We need an AC servo motor with built-in position feedback for the feed axes of small lathes and milling machines. Our customers buy the amplifier from us and want the motor from the same hand, about 20,000 a year. Ratings are 6 N m at stall, 18 N m peak, and 1.4 kW at 3000 rpm on 114 V and 7.5 A. The amplifier can give 200 V and 33 A. It must turn smoothly at a crawl, because ripple shows on the workpiece. The control wants 100,000 steps a turn, no lost motion, and the position (turns included) still known after a weekend switched off. The cabinet supplies 5 V and a 6 V battery, and talks over RS-422.

It bolts to the usual 130 mm square face: pilot 110 h7, 5 high, four 9 mm holes on a 145 circle. The shaft is 19 h6, 55 long, with a 6 x 28 key. Keep it within 275 mm behind the face, 145 wide and 105 above the axis, and under 14 kg so one fitter can lift it. The machine cables come from above and end in MIL-DTL-5015 plugs, 18-10 for power and 20-29 for signals. Belts pull 690 N sideways at the shaft's end, and fitters push couplings on with up to 500 N. We promise 20,000 hours at a mean 1000 rpm, in 40 °C air and coolant spray, IP65 with the plugs on. A service man must be able to change the position unit without opening the motor.

Factory cost should stay under 250 euros. We're a motor works, and tooling has to pay back within two years. The winding hall works by hand and there's no money for winding machines. Brazed joints in windings cause most of our returns, so keep them few.

## Design

**What the axis asks of the motor**

At 3000 rpm, 1.4 kW is 4.5 N m, so 7.5 A needs 0.6 N m per ampere. Stall then takes 10 A. The 18 N m peak takes 30 A before the iron saturates, and the amplifier stops at 33 A.

The worst shaft load is 690 N at the tip, 74.5 mm ahead of the front bearing's centre. With the bearings 150.5 mm apart, the front one carries 690 × 225 / 150.5 = 1,030 N and the rear one 340 N.

**No housing round the iron**

The usual layout shrinks the stator into an aluminium tube. Inside this flange, a 4 mm tube would shrink the iron from 126 to 118 mm across flats and halve the 8 mm of iron behind the slots. Half of a pole's flux passes there. With about 0.5 T over a 31 mm pole, 4 mm would see 0.5 × 31 / 2 / 4 = 1.9 T, which is saturated; 8 mm sees 1.0 T.

So the painted stack is the outer wall, an octagon clamped between two aluminium brackets. That also saves a part. Four M5 tie bolts run through alternate corners, where the octagon has metal to spare. Their heads sink 6 mm into the mounting face, and the bumps round them make the motor 132 mm wide. Tightened to 3 N m, each bolt pulls about 3 / (0.2 × 0.005) = 3,000 N. Friction at 60 mm radius then holds 4 × 3,000 × 0.1 × 0.06 = 72 N m against 18.

**Torque from cheap magnets**

Neodymium blocks on the rotor's surface would give the torque easily, but the cost aim rules them out. Ferrite on the surface gives at most its own 0.37 T when hot. We therefore stand eight ferrite slabs, 10 × 20 × 102 mm, like spokes between steel poles. Each pole collects flux from two 20 mm faces and delivers it over 31 mm, so the field can reach at most 0.37 × 40 / 31 = 0.48 T.

The steel shaft would short the magnets, so it stays 2 mm from the poles' roots. The poles are carried on eight stainless rods, riveted into two stainless end plates that are shrunk on the shaft. At 3000 rpm a pole and its share of magnet pull outward with about 890 N. Taking nothing for the resin, a 6 mm rod over 103 mm would bow by about 1 mm, and the air gap is 0.5. Four stainless discs at mid-length halve the span and bring the bow to a few hundredths.

The pole faces are crowned: the gap opens from 0.5 mm in the middle to 1.3 at the edges, for a smoother field.

**A winding for hands**

Twelve slots would mean a third of the coils. But eight poles and 12 slots line up 24 times a turn, and with 36 slots 72 times, which makes finer and weaker ripple. We take 36 and accept the labour.

Each coil has six turns of 1.6 mm wire and spans four slots. The slot mouths are 2.2 mm wide, so wires go in one by one. A phase's twelve coils are one unbroken wire, which leaves four joints: three leads and the star point. Its 72 turns take about 24 m, or 0.21 ohm. At 21 V per phase and 1000 rpm the constant is 3 × 21 / 104.7 = 0.6 N m per ampere.

Liners, separators, wedges, papers and bands are listed as PET, which stands for a class F laminate of aramid paper and polyester, good for 155 °C. A thermostat in the rear end turns opens at 140 °C.

**Bearings and the push on the shaft**

A 6205 in front locates the shaft and a 6204 at the rear slides against a 120 N wave spring, so the shaft can grow. With 14 kN of rating the front bearing lasts (14,000 / 1,030)³ = 2,500 million turns, about 40,000 hours at 1000 rpm.

A circlip in the front bracket would leave end play, so a steel retainer with four M4 screws nips the outer ring. At 0.6 N m the screws give about 3,000 N, against 500. Their heads reach 71 mm across, and the 78 mm oil seal covers them.

The shaft is C45, induction hardened to at least 50 HRC under the seal and ground. The tip load tries it most at the circlip groove: 690 × 67 / 1,340 = 34.5 MPa, or 173 with the handbook's notch factor of 5. Normalised C45 endures about 0.5 × 580 × 0.74 = 215 MPa, size and surface counted.

**A position unit that comes off**

A code disc straight on the motor shaft would save two bearings. But shaft growth and end play would go into a 0.4 mm reading gap, and a change would mean aligning optics on the machine. So the encoder is a module with its own spindle and two 688 bearings, held by four M3 screws.

A moulded PPSU cross slider joins the two shafts. Its ribs stand 3.9 mm apart and grip 4 mm tongues, so as drawn there is no play, while it floats sideways to take up offset.

The glass disc carries tracks of 1024, 1023 and 992 lines. Their differences, 1 and 32, give the place within a turn; interpolating the 1024 lines by 98 gives just over 100,000 steps. The battery is to keep the count of turns alive; the circuits for counting and interpolating aren't in the model yet.

**Tools that pay back in two years**

Forty thousand motors carry dies for the brackets, cap and encoder housing, all in A380. The dies ask for draft, even walls of 2.5 to 4 mm where they can be had, and 0.5 mm to turn off at the seats. Turning alone would leave sharp edges round the mounting face and the rear bracket's end, which can cut the fitter who lifts the motor. So the dies bevel these edges 1 mm deep, and 0.5 mm is left after turning; at the rear bracket's four notches it is 0.3 mm. The other turned edges, in the bores and holes, at the stack joints and round the encoder housing's plate, are brushed, which adds a little machining time and isn't drawn. Stator and pole sheets are both stamped from 0.5 mm M400-50A. The stack is pressed, laser welded along its eight corners and closed by a steel ring at each end. Only then are the rings faced and their spigots cut true to the bore, so the sheets' scatter does not reach the bearings.

**Leads, water and the order of building**

The main bought parts are magnets, bearings, seals, connectors, thermostat and optics. Three phase leads of 1.5 mm² and an earth lead rise through a pedestal to the power connector, with loops that let it lift 50 mm for soldering. Eight signal leads run from the cap's connector to a plug on the encoder's main board.

The 1.5 mm cap gasket is squeezed to 1.2 when metal stops seat. An O-ring lies under each connector, and sealant closes the stack joints.

The rotor goes into the front bracket, the stator over it, then the rear bracket and tie bolts, the power connector, slider, encoder and cap. For service, four cap screws, two plugs and four encoder screws free the position unit.

**Check against the brief**

- Mounting face, key and both plugs: met; pilot 110 h7 × 5, four 9 mm holes on 145, key 6 × 28, plugs 18-10 and 20-29.
- Shaft: missed in part. It stands out 55 mm, but only the outer 39 are 19 h6; the 24 mm seal land takes the rest. Land and seal must move back, or the buyer be asked whether 39 mm will do.
- Size: met; 246 mm behind the face (limit 275), 132 wide (145), 94 above the axis (105).
- Mass: met, 12.7 kg of 14.
- 6 N m at 10 A: to be tested for heat in 40 °C air. At the rated point the winding is estimated at up to 99 °C.
- 18 N m peak: to be tested; estimated at just over 18 with 33 A. The power contacts are rated for 23 A, so peaks must be short, by a time limit still to be set in the amplifier.
- 1.4 kW on 114 V and 7.5 A: power and current to be tested. The voltage is probably missed: about 119 V estimated, 4% over, though far below 200. Five turns a coil instead of six would lower it, but take 7.5 × 6 / 5 = 9 A. So a question to the buyer, to be settled before release: may the motor be rated at about 119 V, the exact figure to be measured first?
- Smooth running: to be tested.
- 690 N and 500 N: met; 173 MPa of 215 in the shaft, 500 N of 3,000 at the retainer.
- 20,000 hours: met for bearing fatigue, with about 40,000 if the bearings stand in line; life of grease, oil seal and slider to be tested.
- 100,000 steps, position kept, 5 V and 6 V supply, RS-422: missed as it stands. The main board's circuit has still to be worked out: interpolator, turns counter, changeover to the battery and line driver. The model gives the board only the lamp and three headers.
- No lost motion: to be tested, once the ribs' 0.05 mm nip is worked out for tolerance, wear and creep.
- IP65: to be tested.
- Position unit changed from outside: met, but the poles' angle must then be stored afresh.
- Winding by hand, with few joints: met, four joints.
- Cost and payback: not costed, which must be done before release. Ferrite, the missing housing and die casting serve them; 36 hand-laid coils work against them.

There are weak spots. The slot insulation's 155 °C is only 15 °C above the thermostat's 140 °C, so repeated overloads shorten its life; the heat test must settle a lower setting. The main board may reach about 100 °C before the thermostat opens, so its parts must be chosen for that. Only 1.1 mm of sheet stands outside each tie-bolt hole, so stamping and corner welds need a trial there. The two main bearings may stand 0.2 mm out of line at worst. That is 4.6 minutes of arc, where ball bearings allow 2 to 10; the loss of life has to be worked out.

design.py (build123d, millimetres) builds the pieces and their assembly, and ends with product, the parts list, where each made piece names the folder of its shop programs. Its other words: bodies: what moves as one, the first standing still; joins: how the copies of a body hold; joints: a tree, each at 0 in the pose drawn; cables: drawn only; order: each copy with the way it comes from, and how far; show: about six seconds of the product at work; stands: false if it is held, hung or bolted down; mounted: what a wall, door or bench holds; part_of: the larger machine; in_place: wound, tied or threaded where it sits; carries: the load of its use; yearly: how many are made in a year; spec: the ratings, loads, sizes and flows of such a product; drives: what moves each axis. Part 1 of 2:

FILE: design.py
"""Flanged AC servo motor, 130 mm frame: 6 N m, 3000 rpm, 114 V, 7.5 A, with an absolute encoder.

Pieces are built with Z along the shaft, toward the rear, and Y up.
A station is a distance behind the flange's mounting face.
"""
import functools
import math

from build123d import *


# Mounting face: 130 servo flange, pilot 110 h7, four holes for M8 on PCD 145
FLANGE, FLANGE_T, FLANGE_CLIP = 130, 7, 12
PILOT_D, PILOT_H = 110, 5
MOUNT_PCD, MOUNT_D, MOUNT_PAD_D, MOUNT_PAD_T = 145, 9, 20, 12
COLLAR_AF, COLLAR_W, COLLAR_END = 128.4, 51, 14.5
EDGE_R, BLEND_R = 0.8, 2  # cast edges and hollows

# Body
BODY_AF, SEAM_STEP, SHEET_CORNER = 126, 0.3, 2
STACK_AT, STACK_L, REAR_L = 35, 109, 45
REAR_AT = STACK_AT + STACK_L
ENCODER_AT = REAR_AT + REAR_L
TIE_PCD, TIE_ANGLE, TIE_L = 128, 22.5, 150
TIE_SHANK_D, TIE_THREAD_L = 4.5, 22
TIE_SINK_D, TIE_SINK, TIE_BUMP_R = 9.5, 6, 6.8
TIE_CUP_WALL = 3  # between a sunk head and the winding's room
AXIS_HEIGHT = TIE_PCD / 2 * math.cos(math.radians(TIE_ANGLE)) + TIE_BUMP_R
LABEL_AT, LABEL_L, LABEL_W, LABEL_T = 108.5, 71, 48, 0.2

# Die casting and machining
STOCK, DRAFT, CORE_DRAFT, BOSS_DRAFT, LEAD_IN, SMALL_LEAD = 0.5, 0.7, 1.2, 3, 0.5, 0.3
SOCKET_HEADS, SOCKET_DEPTH = {3: (5.5, 2.5), 4: (7, 3), 5: (8.5, 4)}, 0.55  # ISO 4762: head, key; depth in diameters
CLEAR = {3: 3.4, 4: 4.5, 5: 5.5}
PITCH = {2: 0.4, 3: 0.5, 4: 0.7, 5: 0.8}
GASKET_T, GASKET_GAP, STOP_D, STOP_PLAY = 1.5, 1.2, 7, 0.5  # nitrile, squeezed by a fifth when the cap's stops seat
O_RING_CORD, GLAND_DEPTH, GLAND_W = 1.5, 1.2, 1.7  # under the receptacles, squeezed by a fifth

# Bearings and seal
SEAL_D, SEAL_W, SEAL_NIP, SEAL_PRESS = 78, 8, 0.3, 0.3
FRONT_BEARING, FRONT_BEARING_AT = (25, 52, 15), 12  # 6205-2Z C3
REAR_BEARING, REAR_BEARING_AT = (20, 47, 14), 163  # 6204-2Z C3
WEB_AT, WEB_BORE, FRONT_HUB_D = 8, 46, 62
RETAINER_AT = FRONT_BEARING_AT + FRONT_BEARING[2]
RETAINER_D, RETAINER_T, RETAINER_PCD, RETAINER_NIP = 74, 4, 64, 0.2
SPOT_FACE_D, SPOT_FACE_AT = 8, 9  # under the retainer's screws
CIRCLIP_D, CIRCLIP_T, CIRCLIP_GROOVE = 23.9, 1.2, 1.3  # DIN 471 for 25 mm
WAVE_SPRING = (39.4, 46.4, 0.6, 3)  # bore, outside, strip and fitted height; 4.5 high when free

# Rear bracket, measured from its joint face
REAR_PARTING, REAR_HUB_AT, REAR_HUB_D = 28, 17, 56
WALL_AT, WALL_T = 36, 4
NOTCH_R, NOTCH_PCD, NOTCH_L = 9, 144, 7
PEDESTAL_W, PEDESTAL_TOP, PEDESTAL_FLOOR = 34, 73, 60.5
LEAD_WINDOW, WINDOW_AT, WINDOW_R, RECESS_AF = 18, 25.5, 5, 113
TIE_BOSS_D, CAP_LAND_D, CAP_BOSS_D, CAP_BOSS_AT, POST_D = 10.5, 12, 7.5, 32, 6.5
CORING_D, CORING_PCD, CORING_FLOOR = 4, 129, 23
EARTH_XY, EARTH_AT, EARTH_TURN, EARTH_BOSS_D, TERMINAL_T, WASHER_T = (42, 14), 35, 255, 10, 0.8, 0.5
GROMMET_XY, GROMMET_D, GROMMET_BORE, GROMMET_LIP = (-37.5, 0), 9, 4, 0.8  # the thermostat's plug passes the bare hole
TAPPED = {"tie": (5, 14), "cap": (4, 8.5), "encoder": (3, 6), "earth": (4, 6), "receptacle": (3, 6),
          "detector": (2, 5.5), "tip": (3, 6)}  # thread and depth of blind holes

# Stator
SHEET_T = 0.5  # in the poles too
ACTIVE_L, STATOR_BORE, SLOTS = 103, 80, 36
REGISTER_L = (STACK_L - ACTIVE_L) / 2
REGISTER_D, REGISTER_DEPTH, CAVITY_AF = 119, 3, 117  # H7 recess in each bracket
SPIGOT_D, SPIGOT_H, SPIGOT_BORE = REGISTER_D - 0.02, 2.5, 115  # on the stack's end rings
ACTIVE_AT = STACK_AT + REGISTER_L
MIDDLE_AT = ACTIVE_AT + ACTIVE_L / 2
SLOT_IN, SLOT_OUT, SLOT_W, SLOT_R, LIP_R, SLOT_MOUTH = 40.8, 55, 4.2, 0.8, 0.3, 2.2
LINER_T, LINER_CUFF, WEDGE_T = 0.3, 2.5, 0.8  # the cuffs give 3 mm of creepage
STRIP_W, STRIP_L = SLOT_W - 2 * LINER_T, ACTIVE_L + 2 * LINER_CUFF
LINER, SEPARATOR = (SLOT_W, SLOT_OUT - SLOT_IN - LIP_R), (STRIP_W, 2.5)  # width and depth of the folded films

# Winding: 36 lapped coils of 6 turns; a phase has 72 turns and 0.21 ohm
# With the magnets at 80 C it gives 21 V at 1000 rpm and 0.6 N m an ampere; cold, 13% more
WIRE_D, WIRE_BEND, COIL_SPAN = 1.6, 2.5, 4
INNER_LAYER, OUTER_LAYER = (42.5, 44.2, 45.9), (53.6, 51.9, 50.2)  # radii of the wires in a slot
COLUMN, STAGGER, OVERHANG, RISE, KNUCKLE, CROSSOVER, TAIL = 0.9, 0.4, 4.5, 11.5, 2, 1.2, 23  # end turns
EYE_R = (INNER_LAYER[-1] + OUTER_LAYER[-1]) / 2
EYE_OUT, CORD_D = ACTIVE_L / 2 + OVERHANG + RISE + KNUCKLE, 2.6
PHASE_BELT = ("+U", "+U", "-W", "+V", "+V", "-U", "+W", "+W", "-V") * 4
PAPER_T, PAPER_W, PAPER_L = 0.25, 5.4, 18  # between the end turns of different phases
PAPER_ARMS = ((INNER_LAYER[1], -1, 1.05), (OUTER_LAYER[1], 1, 1.45))  # radius and side of an end turn's arm, and its gap to the next coil
BAND_R, BAND_W, BAND_ARC = 46.65, 15, 359  # between the end turns' inner and outer layer
THERMOSTAT, THERMOSTAT_R, THERMOSTAT_AT = (5, 8, 14), 41.05, 149

# Spoke rotor: the two magnets beside a pole turn like faces to it
POLES, ROTOR_D, POLE_EDGE_R = 8, 79, 38.5
INTERLOCKS, INTERLOCK_D, INTERLOCK_H = [(22, 0), (36, 0)], 2.5, 0.25  # half-sheared pegs
MAGNET_IN, MAGNET_L, MAGNET_W, MAGNET_T, MAGNET_PLAY, HOOK = 16.5, 102, 20, 10, 0.1, 1.5
POLE_ROOT_R = 15.3
ROD_D, ROD_PCD, ROD_PLAY = 6, 60, 0.1
TENON_D, TENON_PLAY, RIVET_H = 4.5, 0.04, 1  # the rods' ends, riveted into countersinks
PLATE_D, PLATE_T, PLATE_BORE = 76, 5, 27  # the steel shaft stays 2 mm from the poles' roots
BALANCE_PCD, BALANCE_D, BALANCE_DEPTH = 62, 5, 1  # starts for the balancer's drill
DISC_D, DISC_T, DISCS = 78, 1, 4  # they hold the rods' middles against spin and magnetic pull
PACK_AT, PACK_L = ACTIVE_AT - PLATE_T, ACTIVE_L + 2 * PLATE_T

# Shaft: output end 19 h6 with a DIN 6885 key seat
SHAFT_D, SHAFT_OUT, LAND_D, LAND_AT, TIP_CHAMFER, ROOT_R = 19, 55, 24, -16, 1, 1
KEY_W, KEY_L, KEY_DEPTH, KEY_AT = 6, 28, 3.5, -35
KEY_SEAT_W, KEY_SEAT_L = KEY_W - 0.03, KEY_L + 0.1  # P9, which grips the key
TIP_PCD, TIP_ANGLE = 10, 135
CENTRE_D, CENTRE_DEPTH, CENTRE_SINK = 2, 5, 4
JOURNAL_AT, SHOULDER_D, NECK_D, TAIL_CENTRE = 7, 33, 26, 2.5
BEARING_PRESS, SHRINK = 0.008, 0.05  # k5 journals, shrink fit of the end plates
SHAFT_END = REAR_BEARING_AT + REAR_BEARING[2] + LEAD_IN

# Encoder, measured from its mounting face
TONGUE_W, TONGUE_H, COUPLING_D, SLIDER_L = 4, 4.5, 16, 11.5
SLIDER_PLAY, SLOT_ROOM = 0.5, 0.2  # the slider's play at each end, and its room on each side of a tongue
JAW_T, JAW_REACH, JAW_R, JAW_ROOT_R = 1.5, 7, 0.8, 0.5  # the slider's wall, and its jaws' ends, corners and roots
RIB_D, RIB_AT, RIB_NIP = 1.4, 6, 0.05  # a tongue springs each rib back with about 10 N, which leaves no backlash
SLOT_LEAD, TONGUE_LEAD, LEAD_ANGLE = 0.6, 0.3, 30  # lead-ins on the coupling's flanks
GUIDE_D, FUNNEL = COUPLING_D + 0.8, 2  # the pilot's bore centres the slider before the tongue meets it
DRIVER_SLOT, DRIVER_HOLE_D = (1, 1.5), 4.3  # a driver holds the spindle through the main board while the encoder goes on
ENCODER_D, ENCODER_T, ENCODER_PCD, LEAD_NOTCH = 90, 5, 82, 8
ENCODER_PILOT_D, ENCODER_PILOT_H, ENCODER_HUB_D = 25, 10.5, 24
ENCODER_BEARING, ENCODER_SHOULDER_D, ENCODER_PRESS = (8, 16, 5), 14, 0.004  # 688-2Z on a k5 journal
ENCODER_SEAT_D = ENCODER_BEARING[1] + 0.02  # room for retaining compound
ENCODER_BEARING_AT, SPACER_L, SPACER_BORE = 3, 3, 8.1
ENCODER_SPRING = (12.4, 15.6, 0.2, 1.5)  # bore, outside, strip and fitted height; 1.9 high when free
SPACER_AT = ENCODER_BEARING_AT + ENCODER_BEARING[2]
ENCODER_SPRING_AT = SPACER_AT + SPACER_L - ENCODER_SPRING[3]
ENCODER_HUB_H = SPACER_AT + SPACER_L + ENCODER_BEARING[2]
HUB_D, HUB_NECK_D, HUB_FLANGE, HUB_L, HUB_PRESS, ABUTMENT_D, RELIEF = 24, 12, 2, 6, 0.02, 10, 0.5
CODE_D, CODE_T, TRACK_R = 39, 1, 17.5
PHOTO_ARRAY, READ_GAP = (5, 5, 0.9), 0.4  # the collimated light blurs by 0.02 each way, on a pitch of 0.107
EMITTER_D, EMITTER_L, EMITTER_RIM_D, LENS_D, LENS_H = 4.7, 6, 5.4, 4, 1.5  # TO-18 can
RING_D, RING_WALL, RING_H, RING_PCD, RING_BOSS_D = 72, 2, 24, 66, 7.4
SHELF_TOP, SHELF_W, RING_GAP = 21, 10, (12, 16)
BOARD_T, MAIN_BOARD_D, BOARD_HOLE_D = 1.6, 74, 3.2
DETECTOR_SIZE, DETECTOR_Y = (31, 16.5), -21.25
DETECTOR_AT = ENCODER_HUB_H + HUB_FLANGE - READ_GAP - PHOTO_ARRAY[2] - BOARD_T
DETECTOR_SCREWS, DETECTOR_HOLE_D = [(-12, -20), (12, -20)], 2.7  # outside the disc, with 0.35 each way to align the array
PIN_PITCH, PIN_HOLE_D, HEADER_H, PLUG_H = 2, 0.8, 6, 8  # JST PH plugs
LED_PITCH, LED_HOLE_D = 2.54, 0.7
HEADERS = {"Signal": (8, (0, 22)), "Detector": (9, (0, -27)), "Thermostat": (2, (-28, 0))}  # ways, place

# Cap, measured from its joint face
CAP_AT = ENCODER_AT + GASKET_GAP
CAP_L, CAP_FRONT_AF, CAP_BACK_AF, CAP_WALL = 55.5, 105, 100.5, 2.5
CAP_FLANGE_AF, CAP_FLANGE_T, CAP_PCD, CAP_EAR_R, FLUTE_R = 118, 4, 118, 7, 10
CAP_GASKET_BORE = 107
BOSS_AT, BOSS_W, BOSS_TOP, BOSS_NECK_W = 24, 38, 68, 33

# MIL-DTL-5015 box receptacles: flange, screw square, thread, rear barrel, bore of the O-ring under it
POWER_SHELL = (35, 27, 28.6, 24, 28)  # shell 18, 1-1/8-18 UNEF
SIGNAL_SHELL = (38, 29.4, 31.8, 26, 30)  # shell 20, 1-1/4-18 UNEF
SHELL_FLANGE_T, SHELL_H, SHELL_BACK, SHELL_CORNER, SHELL_HOLE_D, INSERT_TOP, CUP_L = 3, 18.3, 6, 4, 3.2, 7, 3
POWER_PIN_D, SIGNAL_PIN_D = 2.4, 1.6
POWER_PINS = [(3.5, 3.5), (-3.5, 3.5), (-3.5, -3.5), (3.5, -3.5)]  # U, V, W, earth
SIGNAL_PINS = [(4.4 * (k - (n - 1) / 2), 4.2 * (row - 2)) for row, n in enumerate((3, 4, 3, 4, 3)) for k in range(n)]

UP = (Align.CENTER, Align.CENTER, Align.MIN)


# Sketches and places that several pieces share

def slope(angle):
    return math.tan(math.radians(angle))


def polar(radius, angle, z=0, aside=0):
    return Vector(radius, aside, z).rotate(Axis.Z, angle)


def circle_of(pcd, count, start=0):
    return [tuple(polar(pcd / 2, start + 360 * k / count))[:2] for k in range(count)]


MOUNT_HOLES = circle_of(MOUNT_PCD, 4, 45)
TIE_HOLES = circle_of(TIE_PCD, 4, TIE_ANGLE)
CORING_HOLES = circle_of(CORING_PCD, 4, TIE_ANGLE)
CAP_HOLES = circle_of(CAP_PCD, 4, TIE_ANGLE)
RETAINER_HOLES = circle_of(RETAINER_PCD, 4, 45)
ENCODER_HOLES = circle_of(ENCODER_PCD, 4, 45)
RING_HOLES = circle_of(RING_PCD, 3, 90)
ROD_HOLES = circle_of(ROD_PCD, POLES)
BALANCE_HOLES = circle_of(BALANCE_PCD, POLES, 180 / POLES)
PEG_HOLES = [hole for radius, _ in INTERLOCKS for hole in circle_of(2 * radius, POLES)]
TIP_HOLES = circle_of(TIP_PCD, 2, TIP_ANGLE)


def shell_holes(shell):
    return [(i * shell[1] / 2, j * shell[1] / 2) for i, j in ((1, 1), (-1, 1), (-1, -1), (1, -1))]


def deck(height, z):
    """A level plane above the axis."""
    return Plane((0, height, z), x_dir=(1, 0, 0), z_dir=(0, 1, 0))


def outline(corners, plane=Plane.XZ):
    """A closed outline, by default a half section to revolve; a third number rounds that corner."""
    with BuildSketch(plane, mode=Mode.PRIVATE) as sketch:
        with BuildLine():
            Polyline([c[:2] for c in corners], close=True)
        make_face()
        for x, y, radius in (c for c in corners if len(c) == 3):
            fillet(sketch.vertices().sort_by_distance((x, y, 0))[0], radius)
    return sketch.sketch


def band(r0, r1, z0, z1):
    """The half section of a plain ring."""
    return outline([(r0, z0), (r1, z0), (r1, z1), (r0, z1)])


def octagon(across, z=0, corner=0):
    with BuildSketch(Plane.XY.offset(z), mode=Mode.PRIVATE) as sketch:
        RegularPolygon(across / 2, 8, major_radius=False, rotation=22.5)
        if corner:
            fillet(sketch.vertices(), corner)
    return sketch.sketch


def discs(places, diameter, z=0, plane=Plane.XY):
    with BuildSketch(plane.offset(z), mode=Mode.PRIVATE) as sketch:
        with Locations(*places):
            Circle(diameter / 2)
    return sketch.sketch


def pad(plane, width, radius=SHELL_CORNER):
    with BuildSketch(plane, mode=Mode.PRIVATE) as sketch:
        RectangleRounded(width, width, radius)
    return sketch.sketch


def tapped(name, places, plane, way=-1):
    """Blind tapped holes, drilled two pitches deeper than the thread."""
    thread, depth = TAPPED[name]
    core, drilled = (thread - PITCH[thread]) / 2, depth + 2 * PITCH[thread]
    section = [(0, 0), (thread / 2, 0), (thread / 2, depth), (core, depth), (core, drilled), (0, drilled + core * slope(20))]
    with BuildPart(mode=Mode.PRIVATE) as hole:
        revolve(outline([(r, way * z) for r, z in section]), Axis.Z)
    return [plane.location * Pos(*place) * hole.part for place in places]


# Housing

def bracket_room(across, mouth, floor, bosses, boss_d, draft):
    """An octagonal core with rounded corners, less the bosses at its bolts."""
    with BuildPart(mode=Mode.PRIVATE) as room:
        for z, inset in ((mouth, 0), (floor, abs(mouth - floor) * slope(draft))):
            with BuildSketch(Plane.XY.offset(z)) as section:
                add(octagon(across - 2 * inset))
                add(discs(bosses, boss_d + 2 * inset), mode=Mode.SUBTRACT)
                fillet(section.vertices(), 2)
        loft(ruled=True)
        fillet(room.edges().filter_by_position(Axis.Z, floor - 0.1, floor + 0.1), 1)
    return room.part


def joint_cut(face, way):
    """The half section of what is turned off for a bracket's joint face and register; way points into the bracket."""
    register = REGISTER_D / 2
    corners = [(FLANGE, 0), (register + SMALL_LEAD, 0), (register, SMALL_LEAD), (register, REGISTER_DEPTH), (0, REGISTER_DEPTH), (0, -2 * STOCK), (FLANGE, -2 * STOCK)]
    return outline([(r, face + way * z) for r, z in corners])


def lead_pocket(plane, shell, depth):
    """The room under a receptacle, with the gland for its O-ring and cored leads for its screws."""
    bore = shell[4] / 2
    with BuildPart(mode=Mode.PRIVATE) as pocket:
        revolve(outline([(0, 0), (bore + GLAND_W + 0.1, 0), (bore + GLAND_W, -GLAND_DEPTH, 0.5), (bore, -GLAND_DEPTH),
                         (bore - depth * slope(2), -depth), (0, -depth)]), Axis.Z)
        extrude(discs(shell_holes(shell), 2.4), -7, taper=2)
    return plane.location * pocket.part


def flange_bevel():
    """What the die leaves off round the mounting face, so that its edge is still broken after turning."""
    inset, reach = FLANGE_T / 2 * slope(BOSS_DRAFT) + LEAD_IN, 2 * STOCK
    with BuildPart(mode=Mode.PRIVATE) as bevel:
        extrude(discs([(0, 0)], 2 * FLANGE, -reach), 2 * reach)
        for z in (-reach, reach):
            with BuildSketch(Plane.XY.offset(z)) as section:
                Rectangle(FLANGE - 2 * (inset - z), FLANGE - 2 * (inset - z))
                chamfer(section.vertices(), FLANGE_CLIP)
        loft(ruled=True, mode=Mode.SUBTRACT)
        with Locations(*[(x, y, -reach) for x, y in TIE_HOLES]):
            Cone(TIE_BUMP_R - inset - reach, TIE_BUMP_R - inset + reach, 2 * reach, align=UP, mode=Mode.SUBTRACT)
    return bevel.part


@functools.cache
def front_casting():
    """The front bracket as it leaves the die, parted in the middle of the flange."""
    parting, joint, nose = FLANGE_T / 2, STACK_AT + STOCK, -PILOT_H - STOCK
    pilot, seal, seat = PILOT_D / 2 + STOCK, SEAL_D / 2 - STOCK, FRONT_BEARING[1] / 2 - STOCK
    hub, hub_end, web_back = FRONT_HUB_D / 2, RETAINER_AT + STOCK, FRONT_BEARING_AT + STOCK
    with BuildPart() as casting:
        with BuildSketch(Plane.XY.offset(parting), mode=Mode.PRIVATE) as plate:
            Rectangle(FLANGE, FLANGE)
            chamfer(plate.vertices(), FLANGE_CLIP)
            fillet(plate.vertices(), 3)
        for amount in (parting, -parting - STOCK):
            extrude(plate.sketch, amount, taper=BOSS_DRAFT)
        fillet(casting.edges().group_by(Axis.Z)[-1], 0.5)
        with BuildPart():  # under the mounting bolts, blended into the flange and its clipped corners
            edge, foot = MOUNT_PAD_D / 2, MOUNT_PAD_D / 2 + BLEND_R + 0.5
            one = revolve(outline([(0, parting), (foot, parting), (foot, FLANGE_T), (edge + 0.3, FLANGE_T, BLEND_R), (edge, MOUNT_PAD_T, EDGE_R), (0, MOUNT_PAD_T)]),
                          Axis.Z, mode=Mode.PRIVATE)
            with Locations(*MOUNT_HOLES):
                add(one)
            extrude(plate.sketch, MOUNT_PAD_T, taper=BOSS_DRAFT, mode=Mode.INTERSECT)
            extrude(octagon(BODY_AF + 4, parting), MOUNT_PAD_T, taper=-BOSS_DRAFT, mode=Mode.SUBTRACT)
        for amount in (parting, -parting - STOCK):
            extrude(discs(TIE_HOLES, 2 * TIE_BUMP_R, parting), amount, taper=BOSS_DRAFT)
        root_af = BODY_AF - 2 * SEAM_STEP + 2 * (STACK_AT - FLANGE_T) * slope(DRAFT)
        extrude(octagon(root_af, FLANGE_T, SHEET_CORNER), joint - FLANGE_T, taper=DRAFT)
        fillet(casting.edges(Select.LAST).filter_by_position(Axis.Z, FLANGE_T - 0.1, FLANGE_T + 0.1), 0.8)
        for turn in (0, 90):  # low collar on the four main flats
            with BuildPart() as collar:
                with BuildSketch(Plane.XY.offset(FLANGE_T)):
                    RectangleRounded(COLLAR_AF, COLLAR_W, 1.5, rotation=turn)
                extrude(amount=COLLAR_END - FLANGE_T, taper=BOSS_DRAFT)
                fillet(collar.edges().group_by(Axis.Z)[-1], 0.5)
        revolve(outline([(0, nose), (pilot - 0.1, nose), (pilot + 0.1, 0), (0, 0)]), Axis.Z)
        # room for the end turns, cored down behind the pilot
        add(bracket_room(CAVITY_AF, joint, WALL_T, TIE_HOLES, TIE_BOSS_D, CORE_DRAFT), mode=Mode.SUBTRACT)
        with BuildPart() as cups:  # round the tie bolts' sunk heads
            extrude(discs(TIE_HOLES, TIE_SINK_D + 2 * TIE_CUP_WALL + STOCK, WALL_T), TIE_SINK + TIE_CUP_WALL - WALL_T, taper=BOSS_DRAFT)
            fillet(cups.edges().group_by(Axis.Z)[-1], 2)
            extrude(octagon(CAVITY_AF + WALL_T), STACK_AT, mode=Mode.INTERSECT)
        revolve(outline([(0, WALL_T), (seal + WALL_T + 0.5, WALL_T), (seal + WALL_T, web_back, 3), (hub + 0.5, web_back, 1.5), (hub, hub_end), (0, hub_end)]), Axis.Z)
        revolve(outline([(seal + WALL_T + 0.5, WALL_T), (seal + WALL_T + 0.8, nose + WALL_T + STOCK, 1.5),
                         (pilot - WALL_T - 0.3, nose + WALL_T + STOCK, 1.5), (pilot - WALL_T, WALL_T)]), Axis.Z, mode=Mode.SUBTRACT)
        extrude(discs(RETAINER_HOLES, 9.5, FRONT_BEARING_AT), hub_end - FRONT_BEARING_AT, taper=2)
        with BuildSketch(Plane.XY.offset(-2)):  # ribs behind the pilot
            with PolarLocations((seal + pilot) / 2, 8):
                Rectangle(pilot - seal - WALL_T, 3)
        extrude(amount=WALL_T + 2, taper=BOSS_DRAFT)
        # seal bore, screw recess and bearing seat
        revolve(outline([(0, nose), (seal + 0.2, nose), (seal - 0.2, nose + SEAL_W), (seal - 1.2, nose + SEAL_W), (seal - 1.5, WEB_AT, 1),
                         (WEB_BORE / 2 - STOCK, WEB_AT), (WEB_BORE / 2 - 0.25, web_back), (seat - 0.3, web_back, 0.5), (seat + 0.25, hub_end), (0, hub_end)]),
                Axis.Z, mode=Mode.SUBTRACT)
        # cored holes
        extrude(discs(MOUNT_HOLES, MOUNT_D - STOCK, -STOCK), MOUNT_PAD_T + STOCK, taper=2, mode=Mode.SUBTRACT)
        extrude(discs(TIE_HOLES, TIE_SINK_D - STOCK, -STOCK), TIE_SINK, taper=BOSS_DRAFT, mode=Mode.SUBTRACT)
        extrude(discs(TIE_HOLES, CLEAR[5] - STOCK, joint), TIE_SINK - STOCK - joint, taper=CORE_DRAFT, mode=Mode.SUBTRACT)
        extrude(discs(RETAINER_HOLES, CLEAR[4] - STOCK, hub_end), WEB_AT - hub_end, taper=CORE_DRAFT, mode=Mode.SUBTRACT)
        add(flange_bevel(), mode=Mode.SUBTRACT)
    return casting.part


def make_front_bracket():
    pilot, seal, seat = PILOT_D / 2, SEAL_D / 2, FRONT_BEARING[1] / 2
    hub_end, seal_end = RETAINER_AT - RETAINER_NIP, SEAL_W - PILOT_H
    with BuildPart() as bracket:
        add(front_casting())
        # mounting face, pilot and seal bore
        revolve(outline([(FLANGE, 0), (pilot, 0), (pilot, LEAD_IN - PILOT_H), (pilot - LEAD_IN, -PILOT_H), (seal + LEAD_IN, -PILOT_H),
                         (seal, LEAD_IN - PILOT_H), (seal, seal_end), (0, seal_end), (0, -2 * PILOT_H), (FLANGE, -2 * PILOT_H)]), Axis.Z, mode=Mode.SUBTRACT)
        revolve(joint_cut(STACK_AT, -1), Axis.Z, mode=Mode.SUBTRACT)
        # bearing seat, 52 H7
        revolve(outline([(0, 0), (WEB_BORE / 2, 0), (WEB_BORE / 2, FRONT_BEARING_AT), (seat, FRONT_BEARING_AT), (seat, hub_end - LEAD_IN),
                         (seat + LEAD_IN, hub_end), (seal, hub_end), (seal, STACK_AT), (0, STACK_AT)]), Axis.Z, mode=Mode.SUBTRACT)
        extrude(discs(MOUNT_HOLES, MOUNT_D), MOUNT_PAD_T, mode=Mode.SUBTRACT)
        extrude(discs(TIE_HOLES, CLEAR[5]), STACK_AT, mode=Mode.SUBTRACT)
        extrude(discs(TIE_HOLES, TIE_SINK_D), TIE_SINK, mode=Mode.SUBTRACT)
        extrude(discs(RETAINER_HOLES, CLEAR[4]), STACK_AT, mode=Mode.SUBTRACT)
        extrude(discs(RETAINER_HOLES, SPOT_FACE_D), SPOT_FACE_AT, mode=Mode.SUBTRACT)
    return bracket.part


@functools.cache
def rear_casting():
    """The rear bracket as it leaves the die, parted through the pedestal, which a slide forms."""
    end, wall_back, hub, hub_end = REAR_L + STOCK, WALL_AT + WALL_T, REAR_HUB_D / 2, REAR_HUB_AT - STOCK
    seat, pilot = REAR_BEARING[1] / 2 - STOCK, ENCODER_PILOT_D / 2 - STOCK
    widest = BODY_AF - 2 * SEAM_STEP + 2 * REAR_PARTING * slope(DRAFT)
    foot = BODY_AF / 2 - STOCK
    with BuildPart() as casting:
        for amount in (-REAR_PARTING - STOCK, end - REAR_PARTING):
            extrude(octagon(widest, REAR_PARTING, SHEET_CORNER), amount, taper=DRAFT)
        # bevel round the rear face, deep enough to outlast the turning
        back = widest - 2 * (REAR_L - REAR_PARTING) * slope(DRAFT) - 2 * LEAD_IN
        loft([octagon(back + 2 * (REAR_L - z), z) for z in (-2 * STOCK, REAR_L + 2 * STOCK)], mode=Mode.INTERSECT)
        # pedestal, blended into the top flat
        flare = [(foot - 1, 3), (foot, 3), (foot + 1.2, 1.4), (foot + 2.2, 0.6), (foot + 3.5, 0.2), (PEDESTAL_TOP, 0)]
        loft([pad(deck(y, REAR_PARTING), PEDESTAL_W + 2 * more, SHELL_CORNER + more) for y, more in flare], ruled=True)
        split(bisect_by=Plane.XY.offset(end), keep=Keep.BOTTOM)
        extrude(discs(circle_of(NOTCH_PCD, 4, TIE_ANGLE), 2 * NOTCH_R, end), -NOTCH_L - STOCK, taper=2, mode=Mode.SUBTRACT)
        with Locations(*[(x, y, REAR_L - 2 * STOCK) for x, y in circle_of(NOTCH_PCD, 4, TIE_ANGLE)]):  # the notches' bevels
            Cone(NOTCH_R + SMALL_LEAD - 2 * STOCK, NOTCH_R + SMALL_LEAD + 2 * STOCK, 4 * STOCK, align=UP, mode=Mode.SUBTRACT)
        # room for the end turns, recess for the encoder, bearing hub
        add(bracket_room(CAVITY_AF, -STOCK, WALL_AT, TIE_HOLES, TIE_BOSS_D, CORE_DRAFT), mode=Mode.SUBTRACT)
        add(bracket_room(RECESS_AF, end, wall_back, CAP_HOLES, CAP_LAND_D, BOSS_DRAFT), mode=Mode.SUBTRACT)
        revolve(outline([(0, hub_end), (hub, hub_end), (hub + 0.6, WALL_AT, 1.5), (hub + 3, WALL_AT), (hub + 3, wall_back), (0, wall_back)]), Axis.Z)
        revolve(outline([(0, hub_end), (seat + 0.25, hub_end), (seat - 0.3, WALL_AT - STOCK, 0.5), (pilot + 0.1, WALL_AT - STOCK), (pilot - 0.1, wall_back),
                         (0, wall_back)]), Axis.Z, mode=Mode.SUBTRACT)
        # bosses for the screws of encoder, cap and earth
        extrude(discs(CAP_HOLES, CAP_BOSS_D, WALL_AT + 1), CAP_BOSS_AT - WALL_AT - 1, taper=BOSS_DRAFT)
        extrude(discs(ENCODER_HOLES + [EARTH_XY], EARTH_BOSS_D, WALL_AT), EARTH_AT - WALL_AT, taper=BOSS_DRAFT)
        extrude(discs(ENCODER_HOLES, POST_D, wall_back), end - wall_back, taper=BOSS_DRAFT)
        extrude(discs([EARTH_XY], EARTH_BOSS_D - 1, wall_back), WALL_T, taper=BOSS_DRAFT)
        # the tie bolts' bosses are cored out from the notches
        extrude(discs(CORING_HOLES, CORING_D, end), CORING_FLOOR - end, taper=CORE_DRAFT, mode=Mode.SUBTRACT)
        add(lead_pocket(deck(PEDESTAL_TOP, REAR_PARTING), POWER_SHELL, PEDESTAL_TOP - PEDESTAL_FLOOR), mode=Mode.SUBTRACT)
        extrude(pad(deck(PEDESTAL_FLOOR, WINDOW_AT), LEAD_WINDOW, WINDOW_R), -WALL_T - 1, taper=BOSS_DRAFT, mode=Mode.SUBTRACT)
    return casting.part


def make_rear_bracket():
    seat, pilot, wall_back = REAR_BEARING[1] / 2, ENCODER_PILOT_D / 2, WALL_AT + WALL_T
    with BuildPart() as bracket:
        add(rear_casting())
        revolve(joint_cut(0, 1), Axis.Z, mode=Mode.SUBTRACT)
        # sliding bearing seat, 47 H7, and the encoder's register, 25 H7
        revolve(outline([(0, 0), (REAR_HUB_D / 2 + 1, 0), (REAR_HUB_D / 2 + 1, REAR_HUB_AT), (seat + LEAD_IN, REAR_HUB_AT), (seat, REAR_HUB_AT + LEAD_IN),
                         (seat, WALL_AT), (pilot, WALL_AT), (pilot, wall_back - LEAD_IN), (pilot + LEAD_IN, wall_back), (0, wall_back)]), Axis.Z, mode=Mode.SUBTRACT)
        split(bisect_by=Plane.XY.offset(REAR_L), keep=Keep.BOTTOM)
        for name, places, z, way in (("tie", TIE_HOLES, 0, 1), ("earth", [EARTH_XY], EARTH_AT, 1),
                                     ("cap", CAP_HOLES, REAR_L, -1), ("encoder", ENCODER_HOLES, REAR_L, -1)):
            add(tapped(name, places, Plane.XY.offset(z), way), mode=Mode.SUBTRACT)
        add(tapped("receptacle", shell_holes(POWER_SHELL), deck(PEDESTAL_TOP, REAR_PARTING)), mode=Mode.SUBTRACT)
        extrude(discs([GROMMET_XY], GROMMET_D, WALL_AT), WALL_T, mode=Mode.SUBTRACT)
    return bracket.part


def make_tie_bolt():
    """A socket head bolt with its M5 thread rolled on a shank of the pitch diameter."""
    with BuildPart() as bolt:
        add(make_cap_screw(5, TIE_L))
        revolve(band(TIE_SHANK_D / 2, 5, TIE_THREAD_L - TIE_L, 0), Axis.Z, mode=Mode.SUBTRACT)
    return bolt.part


def cap_flange():
    with BuildSketch(mode=Mode.PRIVATE) as sketch:
        add(octagon(CAP_FLANGE_AF))
        add(discs(CAP_HOLES, 2 * CAP_EAR_R))
    return sketch.sketch


def cap_neck(plane, more=0, front=0):
    """The section of the neck under the cap's boss."""
    half, back = BOSS_NECK_W / 2 + more, BOSS_AT + BOSS_NECK_W / 2 + more
    return outline([(half + 0.7, front), (half, back, SHELL_CORNER + more), (-half, back, SHELL_CORNER + more), (-half - 0.7, front)], plane)


def cap_dome(wall=0):
    """The fluted octagon with the neck under its boss; with a wall, the room inside."""
    length = CAP_L - wall
    with BuildPart(mode=Mode.PRIVATE) as dome:
        loft([octagon(CAP_FRONT_AF - 2 * wall), octagon(CAP_BACK_AF - 2 * wall, length)])
        with PolarLocations(CAP_PCD / 2, 8, TIE_ANGLE):
            Cone(FLUTE_R + wall - 1, FLUTE_R + wall, length, align=UP, mode=Mode.SUBTRACT)
        fillet(dome.edges().filter_by_position(Axis.Z, 1, length - 1), 1.5)
        fillet(dome.edges().group_by(Axis.Z)[-1], 1)
        top = CAP_GASKET_BORE / 2 if wall else CAP_FLANGE_AF / 2 + 1
        with BuildPart():
            extrude(cap_neck(Plane.XZ.offset(-top), -wall), 20, dir=(0, -1, 0))
            split(bisect_by=Plane((0, top, 0), z_dir=(0, 1, slope(1.5 if wall else 0))), keep=Keep.BOTTOM)
        if not wall:
            fillet(dome.edges(Select.NEW).filter_by_position(Axis.Z, 1, length), 1)
    return dome.part


@functools.cache
def cap_casting():
    """The cap as it leaves the die, parted at its joint face; a slide forms the boss."""
    under = CAP_FLANGE_AF / 2
    soffit = Plane((0, under - BOSS_AT * slope(1.5), 0), x_dir=(1, 0, 0), z_dir=(0, -1, slope(1.5)))
    with BuildPart() as casting:
        extrude(octagon(CAP_FLANGE_AF), CAP_FLANGE_T, taper=BOSS_DRAFT)
        extrude(discs(CAP_HOLES, 2 * CAP_EAR_R), CAP_FLANGE_T, taper=BOSS_DRAFT)
        extrude(discs(CAP_HOLES, STOP_D), -GASKET_GAP, taper=BOSS_DRAFT)  # stops, which take the screws' load past the gasket
        add(cap_dome())
        with BuildPart():  # the boss overhangs its neck
            extrude(pad(deck(under - 1, BOSS_AT), BOSS_W + 0.6), BOSS_TOP - under + 1, taper=2)
            split(bisect_by=soffit, keep=Keep.BOTTOM)
        with BuildPart() as cove:  # blends the neck into the boss
            extrude(cap_neck(soffit, -0.05, CAP_FLANGE_T - 1), 2 * BLEND_R)
            extrude(cap_neck(soffit, BLEND_R, CAP_FLANGE_T - 1), -1, taper=BOSS_DRAFT)
            fillet(cove.edges().filter_by_position(Axis.Z, CAP_FLANGE_T, CAP_L).filter_by(lambda edge: edge.is_interior), BLEND_R)
        add(cap_dome(CAP_WALL), mode=Mode.SUBTRACT)
        add(lead_pocket(deck(BOSS_TOP, BOSS_AT), SIGNAL_SHELL, BOSS_TOP - CAP_FRONT_AF / 2 + 1), mode=Mode.SUBTRACT)
    return casting.part


def make_encoder_cap():
    with BuildPart() as cap:
        add(cap_casting())
        extrude(discs(CAP_HOLES, CLEAR[4]), CAP_FLANGE_T, both=True, mode=Mode.SUBTRACT)
        add(tapped("receptacle", shell_holes(SIGNAL_SHELL), deck(BOSS_TOP, BOSS_AT)), mode=Mode.SUBTRACT)
    return cap.part


def make_cap_gasket():
    with BuildPart() as gasket:
        with BuildSketch():
            add(cap_flange())
            Circle(CAP_GASKET_BORE / 2, mode=Mode.SUBTRACT)
            add(discs(CAP_HOLES, STOP_D + STOP_PLAY), mode=Mode.SUBTRACT)
        extrude(amount=GASKET_T)
    return gasket.part


def make_rating_label():
    with BuildPart() as label:
        with BuildSketch():
            RectangleRounded(LABEL_W, LABEL_L, 2)
        extrude(amount=LABEL_T)
    return label.part


def flat_ring(outside, bore, thickness, holes=(), hole_d=0):
    with BuildPart() as ring:
        with BuildSketch():
            Circle(outside / 2)
            Circle(bore / 2, mode=Mode.SUBTRACT)
            if holes:
                add(discs(holes, hole_d), mode=Mode.SUBTRACT)
        extrude(amount=thickness)
    return ring.part


def make_bearing_retainer():
    return flat_ring(RETAINER_D, WEB_BORE, RETAINER_T, RETAINER_HOLES, 4)


# Stator

def slot_corners():
    """A half-closed slot on +X, from inside the bore."""
    side = [(STATOR_BORE / 2 - 1, SLOT_MOUTH / 2), (SLOT_IN, SLOT_MOUTH / 2), (SLOT_IN, SLOT_W / 2, LIP_R), (SLOT_OUT, SLOT_W / 2, SLOT_R)]
    return [(x, -y, *radius) for x, y, *radius in side] + side[::-1]


def make_stator_sheet():
    slot = outline(slot_corners(), Plane.XY)
    with BuildPart() as sheet:
        with BuildSketch():
            add(octagon(BODY_AF, corner=SHEET_CORNER))
            Circle(STATOR_BORE / 2, mode=Mode.SUBTRACT)
            add(discs(TIE_HOLES, CLEAR[5]), mode=Mode.SUBTRACT)
            with PolarLocations(0, SLOTS):
                add(slot, mode=Mode.SUBTRACT)
        extrude(amount=SHEET_T)
    return sheet.part


def make_register_ring():
    """A solid end ring of the stack. After welding, its spigot is cut true to the stator's bore and its face to the stack's length."""
    with BuildPart() as ring:
        extrude(octagon(BODY_AF, corner=SHEET_CORNER), REGISTER_L)
        extrude(discs([(0, 0)], SPIGOT_D, REGISTER_L), SPIGOT_H)
        chamfer(ring.edges().group_by(Axis.Z)[-1], LEAD_IN)
        extrude(discs([(0, 0)], SPIGOT_BORE), REGISTER_L + SPIGOT_H, mode=Mode.SUBTRACT)
        extrude(discs(TIE_HOLES, CLEAR[5]), REGISTER_L, mode=Mode.SUBTRACT)
    return ring.part


def folded_film(width, depth):
    """A channel, open toward -X, with its back on the origin."""
    with BuildPart() as film:
        with BuildSketch():
            for inset, mode in ((0, Mode.ADD), (LINER_T, Mode.SUBTRACT)):
                half, radius = width / 2 - inset, SLOT_R - inset
                add(outline([(-depth, -half), (-inset, -half, radius), (-inset, half, radius), (-depth, half)], Plane.XY), mode=mode)
        extrude(amount=STRIP_L / 2, both=True)
    return film.part


def make_slot_liner():
    return folded_film(*LINER)


def make_phase_separator():
    return folded_film(*SEPARATOR)


def make_slot_wedge():
    with BuildPart() as wedge:
        with BuildSketch(Plane.YZ):
            RectangleRounded(STRIP_W, STRIP_L, 1)
        extrude(amount=WEDGE_T)
    return wedge.part


def make_phase_paper():
    with BuildPart() as paper:
        with BuildSketch():
            RectangleRounded(PAPER_W, PAPER_L, 1)
        extrude(amount=PAPER_T)
    return paper.part


def paper_seat(radius, side, gap, end):
    """Where a paper lies on the slanting arm of a coil's end turn, facing the next coil."""
    span = COIL_SPAN * 180 / SLOTS
    foot, crown = polar(radius, side * span, end * (ACTIVE_L / 2 + OVERHANG)), polar(radius, 0, end * (ACTIVE_L / 2 + OVERHANG + RISE))
    outward = polar(1, side * span / 2)
    halfway = Plane((foot + crown) / 2, x_dir=outward, z_dir=outward.cross(crown - foot))
    return Rot(0, 0, 180 / SLOTS) * halfway.offset((end * (gap - PAPER_T) - PAPER_T) / 2).location


def make_phase_band():
    with BuildPart() as hoop:
        revolve(band(BAND_R, BAND_R + PAPER_T, -BAND_W / 2, BAND_W / 2), Axis.Z, BAND_ARC)
    return hoop.part


def coil_corners():
    """The wire's corners and their radii: down one slot's inner layer, over a knuckle, and back up the outer layer four slots on."""
    span = COIL_SPAN * 180 / SLOTS
    leg, crown, tail = ACTIVE_L / 2 + OVERHANG, ACTIVE_L / 2 + OVERHANG + RISE, ACTIVE_L / 2 + TAIL
    pairs = list(zip(INNER_LAYER, OUTER_LAYER))
    sides = []
    for column, turns in ((1, pairs), (-1, pairs[::-1])):
        for inner, outer in turns:
            for radius, way in ((inner, 1), (outer, -1)):
                heights = [(0, way * crown + STAGGER * column), (-way * span, way * leg + STAGGER * column)]
                sides.append([polar(radius, angle, z, -COLUMN * column) for angle, z in heights + [(angle, -z) for angle, z in heights[::-1]]])
    corners = [(polar(INNER_LAYER[0], 0, tail, -COLUMN), 0)]
    for side, following in zip(sides, sides[1:]):
        start, end = side[-1], following[0]
        radius = math.hypot(end.X - start.X, end.Y - start.Y) / 2
        lift = CROSSOVER if start.Z > 0 and start.Y * end.Y > 0 else 0
        top = math.copysign(crown + KNUCKLE + lift + radius, start.Z)
        corners += [(corner, WIRE_BEND) for corner in side] + [(Vector(foot.X, foot.Y, top), radius) for foot in (start, end)]
    return corners + [(corner, WIRE_BEND) for corner in sides[-1]] + [(polar(OUTER_LAYER[0], 0, tail, COLUMN), 0)]


def make_coil():
    """Six turns of one unbroken wire."""
    corners, radii = zip(*coil_corners())
    with BuildPart() as coil:
        with BuildLine() as wire:
            reached = corners[0]
            for before, corner, after, radius in zip(corners, corners[1:], corners[2:], radii[1:]):
                coming, going = (corner - before).normalized(), (after - corner).normalized()
                setback = radius * slope(coming.get_angle(going) / 2)
                start = corner - coming * setback
                if (start - reached).length > 0.01:
                    Line(reached, start)
                reached = corner + going * setback
                TangentArc(start, reached, tangent=coming)
            Line(reached, corners[-1])
        with BuildSketch(Plane(corners[0], z_dir=(0, 0, -1))):
            Circle(WIRE_D / 2)
        sweep(path=wire.wire(), clean=False)
    return coil.part


# Rotor

def shaft_steps():
    """Diameter, start and end of each step of the shaft, from the tip."""
    ends = [-SHAFT_OUT, LAND_AT, JOURNAL_AT, RETAINER_AT, PACK_AT, PACK_AT + PACK_L + 1, REAR_BEARING_AT, SHAFT_END, SHAFT_END + TONGUE_H]
    sizes = [SHAFT_D, LAND_D, FRONT_BEARING[0] + BEARING_PRESS, SHOULDER_D, PLATE_BORE + SHRINK, NECK_D, REAR_BEARING[0] + BEARING_PRESS, COUPLING_D]
    return list(zip(sizes, ends, ends[1:]))


def tongue_cheeks(root, way):
    """The section of what is milled away on both sides of a coupling tongue, with its lead-ins."""
    flank, tip = TONGUE_W / 2, root + way * TONGUE_H
    cheek = [(flank, root), (COUPLING_D, root), (COUPLING_D, tip), (flank - TONGUE_LEAD, tip), (flank, tip - way * TONGUE_LEAD / slope(LEAD_ANGLE))]
    with BuildSketch(Plane.YZ, mode=Mode.PRIVATE) as sketch:
        add(outline(cheek, Plane.XY))
        mirror(about=Plane.YZ)
    return sketch.sketch


def make_shaft():
    with BuildPart() as shaft:
        for diameter, start, end in shaft_steps():
            with BuildPart() as step:
                with Locations((0, 0, start)):
                    Cylinder(diameter / 2, end - start, align=UP)
                rims = step.edges().filter_by(GeomType.CIRCLE).sort_by(Axis.Z)
                if diameter != SHOULDER_D:
                    chamfer(rims[0 if start < RETAINER_AT else -1], TIP_CHAMFER if diameter == SHAFT_D else LEAD_IN)
        root = shaft.edges().filter_by(GeomType.CIRCLE).filter_by_position(Axis.Z, LAND_AT - 0.1, LAND_AT + 0.1)
        fillet(root.sort_by(SortBy.RADIUS)[0], ROOT_R)
        revolve(band(CIRCLIP_D / 2, SHOULDER_D, FRONT_BEARING_AT - CIRCLIP_T, FRONT_BEARING_AT - CIRCLIP_T + CIRCLIP_GROOVE), Axis.Z, mode=Mode.SUBTRACT)
        with BuildSketch(Plane.YZ.offset(SHAFT_D / 2 - KEY_DEPTH)):  # key seat
            with Locations((0, KEY_AT)):
                SlotOverall(KEY_SEAT_L, KEY_SEAT_W, rotation=90)
        extrude(amount=KEY_W, mode=Mode.SUBTRACT)
        extrude(tongue_cheeks(SHAFT_END, 1), COUPLING_D, both=True, mode=Mode.SUBTRACT)
        add(tapped("tip", TIP_HOLES, Plane.XY.offset(-SHAFT_OUT), 1), mode=Mode.SUBTRACT)
        with Locations(Plane((0, 0, -SHAFT_OUT), z_dir=(0, 0, -1))):
            CounterSinkHole(CENTRE_D / 2, CENTRE_SINK / 2, CENTRE_DEPTH, 60)
        tail = SHAFT_END + TONGUE_H
        revolve(outline([(0, tail), (TAIL_CENTRE / 2, tail), (0, tail - TAIL_CENTRE / 2 / slope(30))]), Axis.Z, mode=Mode.SUBTRACT)
    return shaft.part


def pole_flank():
    """The corners of a pole's side, from its root over the inner hook and along the magnet to the outer hook."""
    side, inner, outer = MAGNET_T / 2 + MAGNET_PLAY, MAGNET_IN - MAGNET_PLAY, MAGNET_IN + MAGNET_W + MAGNET_PLAY
    along_magnet = [(POLE_ROOT_R, side - HOOK), (inner, side - HOOK), (inner, side), (outer, side), (outer, side - HOOK), (POLE_EDGE_R, side - HOOK)]
    return [tuple(polar(r, 180 / POLES, aside=-aside))[:2] for r, aside in along_magnet]


def make_pole_sheet():
    flank = pole_flank()
    other = [(x, -y) for x, y in reversed(flank)]
    with BuildPart() as sheet:
        with BuildSketch():
            with BuildLine():
                Polyline(other + flank)
                ThreePointArc(flank[-1], (ROTOR_D / 2, 0), other[0])  # crowned for a sinusoidal field
            make_face()
            with Locations((ROD_PCD / 2, 0)):
                Circle((ROD_D + ROD_PLAY) / 2, mode=Mode.SUBTRACT)
        extrude(amount=SHEET_T, dir=(0, 0, 1))
        # the die presses each sheet's pegs into the pits of the one before; a stack's last pegs clock it in the centre disc
        extrude(discs(INTERLOCKS, INTERLOCK_D, SHEET_T), INTERLOCK_H)
        extrude(discs(INTERLOCKS, INTERLOCK_D), INTERLOCK_H, mode=Mode.SUBTRACT)
    return sheet.part


def make_centre_disc():
    with BuildPart() as disc:
        add(flat_ring(DISC_D, PLATE_BORE + 2 * ROD_PLAY, DISC_T, ROD_HOLES, ROD_D + ROD_PLAY))
        with BuildSketch():
            with PolarLocations(MAGNET_IN + MAGNET_W / 2, POLES, 180 / POLES):
                RectangleRounded(MAGNET_W + 2 * MAGNET_PLAY, MAGNET_T + 2 * MAGNET_PLAY, 0.5)
            add(discs(PEG_HOLES, INTERLOCK_D + ROD_PLAY))
        extrude(amount=DISC_T, mode=Mode.SUBTRACT)
    return disc.part


def make_end_plate():
    with BuildPart() as plate:
        add(flat_ring(PLATE_D, PLATE_BORE, PLATE_T))
        chamfer(plate.edges().filter_by(GeomType.CIRCLE).group_by(SortBy.RADIUS)[0], LEAD_IN)
        extrude(discs(ROD_HOLES, TENON_D), PLATE_T, mode=Mode.SUBTRACT)
        chamfer(plate.edges(Select.LAST).group_by(Axis.Z)[0], SMALL_LEAD)
        with Locations(*[(x, y, PLATE_T) for x, y in ROD_HOLES]):
            CounterSinkHole(TENON_D / 2, TENON_D / 2 + RIVET_H, RIVET_H, 90)
        extrude(discs(BALANCE_HOLES, BALANCE_D, PLATE_T), -BALANCE_DEPTH, mode=Mode.SUBTRACT)
    return plate.part


def shouldered_rod(end):
    """A rod whose shoulders set the end plates apart, clear of the magnets; end: the corners that finish each tenon."""
    half = [(ROD_D / 2, ACTIVE_L / 2), ((TENON_D - TENON_PLAY) / 2, ACTIVE_L / 2), *end, (0, end[-1][1])]
    with BuildPart() as rod:
        revolve(outline(half + [(r, -z) for r, z in reversed(half)]), Axis.Z)
    return rod.part


def make_pole_rod():
    return shouldered_rod([((TENON_D - TENON_PLAY) / 2, PACK_L / 2 - RIVET_H - TENON_PLAY / 2), (TENON_D / 2 + RIVET_H, PACK_L / 2)])


def make_magnet():
    with BuildPart() as magnet:
        Box(MAGNET_W, MAGNET_T, MAGNET_L)
        chamfer(magnet.edges(), LEAD_IN)
    return magnet.part

# Encoder

@functools.cache
def encoder_casting():
    """The encoder housing as it leaves the die, parted at the back of its plate."""
    rim, pilot, hub = ENCODER_D / 2, ENCODER_PILOT_D / 2 + STOCK, ENCODER_HUB_D / 2
    seat, shoulder = ENCODER_BEARING[1] / 2 - STOCK, ENCODER_SHOULDER_D / 2 - STOCK
    front, back = SPACER_AT - STOCK, ENCODER_SPRING_AT + STOCK
    with BuildPart() as casting:
        revolve(outline([(GUIDE_D / 2 - 0.3, -ENCODER_PILOT_H), (pilot - 0.15, -ENCODER_PILOT_H), (pilot + 0.15, -STOCK), (rim - 0.15, -STOCK), (rim, ENCODER_T),
                         (hub + 0.3, ENCODER_T, 1), (hub, ENCODER_HUB_H), (seat + 0.2, ENCODER_HUB_H), (seat - 0.2, back),
                         (shoulder + 0.1, back), (shoulder - 0.1, front), (seat - 0.2, front)]), Axis.Z)
        extrude(discs(DETECTOR_SCREWS, POST_D, ENCODER_T), DETECTOR_AT + STOCK - ENCODER_T, taper=BOSS_DRAFT)
        with BuildSketch(Plane.XY.offset(ENCODER_T)):  # notch for the thermostat's leads
            with Locations((-rim, 0)):
                SlotOverall(ENCODER_D - RING_D, LEAD_NOTCH)
        extrude(amount=-ENCODER_T - STOCK, taper=-BOSS_DRAFT, mode=Mode.SUBTRACT)
    return casting.part


def make_encoder_housing():
    pilot, guide, seat, shoulder, edge = ENCODER_PILOT_D / 2 - 0.01, GUIDE_D / 2, ENCODER_SEAT_D / 2, ENCODER_SHOULDER_D / 2, SMALL_LEAD
    with BuildPart() as housing:
        add(encoder_casting())
        revolve(outline([(ENCODER_D, 0), (pilot, 0), (pilot, LEAD_IN - ENCODER_PILOT_H), (pilot - LEAD_IN, -ENCODER_PILOT_H),
                         (ENCODER_D, -ENCODER_PILOT_H)]), Axis.Z, mode=Mode.SUBTRACT)
        # funnel and guide for the slider, and the bearings' seats
        revolve(outline([(0, -ENCODER_PILOT_H), (guide + FUNNEL, -ENCODER_PILOT_H), (guide, FUNNEL / slope(LEAD_ANGLE) - ENCODER_PILOT_H),
                         (guide, ENCODER_BEARING_AT - 1), (seat, ENCODER_BEARING_AT), (seat, SPACER_AT), (shoulder, SPACER_AT),
                         (shoulder, ENCODER_SPRING_AT), (seat, ENCODER_SPRING_AT), (seat, ENCODER_HUB_H - edge), (seat + edge, ENCODER_HUB_H),
                         (0, ENCODER_HUB_H)]), Axis.Z, mode=Mode.SUBTRACT)
        extrude(discs(DETECTOR_SCREWS, POST_D, DETECTOR_AT), STOCK, mode=Mode.SUBTRACT)
        extrude(discs(ENCODER_HOLES, CLEAR[3]), ENCODER_T, mode=Mode.SUBTRACT)
        extrude(discs(RING_HOLES, 3), ENCODER_T, mode=Mode.SUBTRACT)
        add(tapped("detector", DETECTOR_SCREWS, Plane.XY.offset(DETECTOR_AT)), mode=Mode.SUBTRACT)
    return housing.part


HEAD_AT = SHAFT_END + SLIDER_L + 2 * SLIDER_PLAY - ENCODER_AT  # face of the encoder shaft's head
ENCODER_SHAFT_L = ENCODER_HUB_H + HUB_L


def make_encoder_shaft():
    head, journal, tip = COUPLING_D / 2, (ENCODER_BEARING[0] + ENCODER_PRESS) / 2, HEAD_AT - TONGUE_H
    with BuildPart() as shaft:
        revolve(outline([(0, tip), (head - LEAD_IN, tip), (head, tip + LEAD_IN), (head, ENCODER_BEARING_AT - RELIEF), (ABUTMENT_D / 2, ENCODER_BEARING_AT - RELIEF),
                         (ABUTMENT_D / 2, ENCODER_BEARING_AT), (journal, ENCODER_BEARING_AT),
                         (journal, ENCODER_SHAFT_L - LEAD_IN), (journal - LEAD_IN, ENCODER_SHAFT_L), (0, ENCODER_SHAFT_L)]), Axis.Z)
        extrude(tongue_cheeks(HEAD_AT, -1), COUPLING_D, both=True, mode=Mode.SUBTRACT)
        with BuildSketch(Plane.XY.offset(ENCODER_SHAFT_L)):  # driver slot, in line with the tongue
            Rectangle(COUPLING_D, DRIVER_SLOT[0])
        extrude(amount=-DRIVER_SLOT[1], mode=Mode.SUBTRACT)
    return shaft.part


def make_coupling_slider():
    """An Oldham disc. Four angle jaws on each face leave a cross slot, so it goes on any way round; only their ribs touch the tongues."""
    flank, crest, face, end = TONGUE_W / 2 + SLOT_ROOM, TONGUE_W / 2 - RIB_NIP, JAW_T / 2, SLIDER_L / 2
    back, mouth, rib = flank + JAW_T, crest + SLOT_LEAD, crest + RIB_D / 2
    jaw = outline([(flank, flank, JAW_R), (JAW_REACH, flank), (JAW_REACH, back, JAW_R), (back, back, JAW_R), (back, JAW_REACH, JAW_R), (flank, JAW_REACH)], Plane.XY)
    ribs = discs([(RIB_AT, rib), (rib, RIB_AT)], RIB_D)
    with BuildPart() as slider:
        extrude(discs([(0, 0)], COUPLING_D + 4 * JAW_R), face)
        with BuildSketch():
            with PolarLocations(0, 4):
                add(jaw)
        extrude(amount=end, taper=DRAFT)
        fillet(slider.edges(Select.LAST).filter_by_position(Axis.Z, face - 0.1, face + 0.1), JAW_ROOT_R)
        extrude(discs([(0, 0)], COUPLING_D), end, taper=DRAFT, mode=Mode.INTERSECT)  # rim
        with BuildSketch():
            with PolarLocations(0, 4):
                add(ribs)
        extrude(amount=end)
        for plane in (Plane.YZ, Plane.XZ):  # lead-ins
            extrude(outline([(-mouth, end), (0, end - mouth / slope(LEAD_ANGLE)), (mouth, end)], plane), COUPLING_D, both=True, mode=Mode.SUBTRACT)
        mirror(about=Plane.XY)
    return slider.part


def make_bearing_spacer():
    """Between the inner rings: it takes the presses' force past the balls."""
    return flat_ring(ABUTMENT_D, SPACER_BORE, SPACER_L)


def make_disc_hub():
    bore, neck, edge = (ENCODER_BEARING[0] - HUB_PRESS) / 2, HUB_NECK_D / 2, SMALL_LEAD
    with BuildPart() as hub:
        revolve(outline([(bore, edge), (bore + edge, 0), (ABUTMENT_D / 2, 0), (ABUTMENT_D / 2, RELIEF), (HUB_D / 2, RELIEF), (HUB_D / 2, HUB_FLANGE),
                         (neck, HUB_FLANGE), (neck, HUB_L - edge), (neck - edge, HUB_L), (bore, HUB_L)]), Axis.Z)
    return hub.part


def make_code_disc():
    return flat_ring(CODE_D, HUB_NECK_D + 1, CODE_T)  # the wide hole lets it be centred optically before the glue sets


def make_dust_ring():
    outer, inner, lean = RING_D / 2, RING_D / 2 - RING_WALL, SHELF_TOP * slope(DRAFT)
    with BuildPart() as ring:
        revolve(outline([(inner + lean, 0), (outer - lean, 0), (outer, SHELF_TOP), (outer - 0.1, RING_H), (inner + 0.1, RING_H), (inner, SHELF_TOP)]), Axis.Z)
        for amount in (-SHELF_TOP, RING_H - SHELF_TOP):
            extrude(discs(RING_HOLES, RING_BOSS_D, SHELF_TOP), amount, taper=DRAFT)
        extrude(discs(RING_HOLES, CLEAR[3] + 0.4), RING_H, taper=DRAFT, mode=Mode.SUBTRACT)
        with BuildSketch(Plane.XY.offset(SHELF_TOP)):  # the emitter's holder reaches over the code track
            with Locations((0, -TRACK_R)):
                Circle(SHELF_W / 2)
                Rectangle(SHELF_W, inner + 0.5 - TRACK_R, align=(Align.CENTER, Align.MAX))
                Circle(EMITTER_D / 2 + 0.05, mode=Mode.SUBTRACT)
        extrude(amount=-RING_WALL)
        half, height = RING_GAP[0] / 2, RING_GAP[1]  # way out for the detector's lead
        extrude(outline([(-half - 0.5, 0), (half + 0.5, 0), (half, height, 1), (-half, height, 1)], Plane.XZ.offset(inner - 2)), 5, dir=(0, -1, 0), mode=Mode.SUBTRACT)
    return ring.part


def pin_row(ways, x=0, y=0, pitch=PIN_PITCH):
    return [(x + pitch * (k - (ways - 1) / 2), y) for k in range(ways)]


def make_main_board():
    pins = [pin for ways, place in HEADERS.values() for pin in pin_row(ways, *place)]
    with BuildPart() as board:
        with BuildSketch():
            Circle(MAIN_BOARD_D / 2)
            add(discs(RING_HOLES, BOARD_HOLE_D), mode=Mode.SUBTRACT)
            add(discs(pins, PIN_HOLE_D), mode=Mode.SUBTRACT)
            add(discs(pin_row(2, 0, -TRACK_R, LED_PITCH), LED_HOLE_D), mode=Mode.SUBTRACT)
            Circle(DRIVER_HOLE_D / 2, mode=Mode.SUBTRACT)
        extrude(amount=BOARD_T)
    return board.part


def make_detector_board():
    with BuildPart() as board:
        with BuildSketch():
            with Locations((0, DETECTOR_Y)):
                Rectangle(*DETECTOR_SIZE)
            add(discs(DETECTOR_SCREWS, DETECTOR_HOLE_D), mode=Mode.SUBTRACT)
        extrude(amount=BOARD_T)
    return board.part


# Bought parts

def make_cap_screw(d, length):
    """ISO 4762."""
    head, socket = SOCKET_HEADS[d]
    with BuildPart() as screw:
        Cylinder(head / 2, d, align=UP)
        chamfer(screw.edges().sort_by(Axis.Z)[-1], d / 10)
        extrude(discs([(0, 0)], d), -length)
        with BuildSketch(Plane.XY.offset(d)):
            RegularPolygon(socket / 2, 6, major_radius=False)
        extrude(amount=-SOCKET_DEPTH * d, mode=Mode.SUBTRACT)
    return screw.part


def make_pan_screw(d, length):
    """ISO 7045."""
    head, height = {2: (4, 1.6), 3: (5.6, 2.4), 4: (8, 3.1)}[d]
    with BuildPart() as screw:
        Cylinder(head / 2, height, align=UP)
        fillet(screw.edges().sort_by(Axis.Z)[-1], height / 2)
        extrude(discs([(0, 0)], d), -length)
        with BuildSketch(Plane.XY.offset(height)):
            for turn in (0, 90):
                Rectangle(d, d / 5, rotation=turn)
        extrude(amount=-height / 2, mode=Mode.SUBTRACT)
    return screw.part
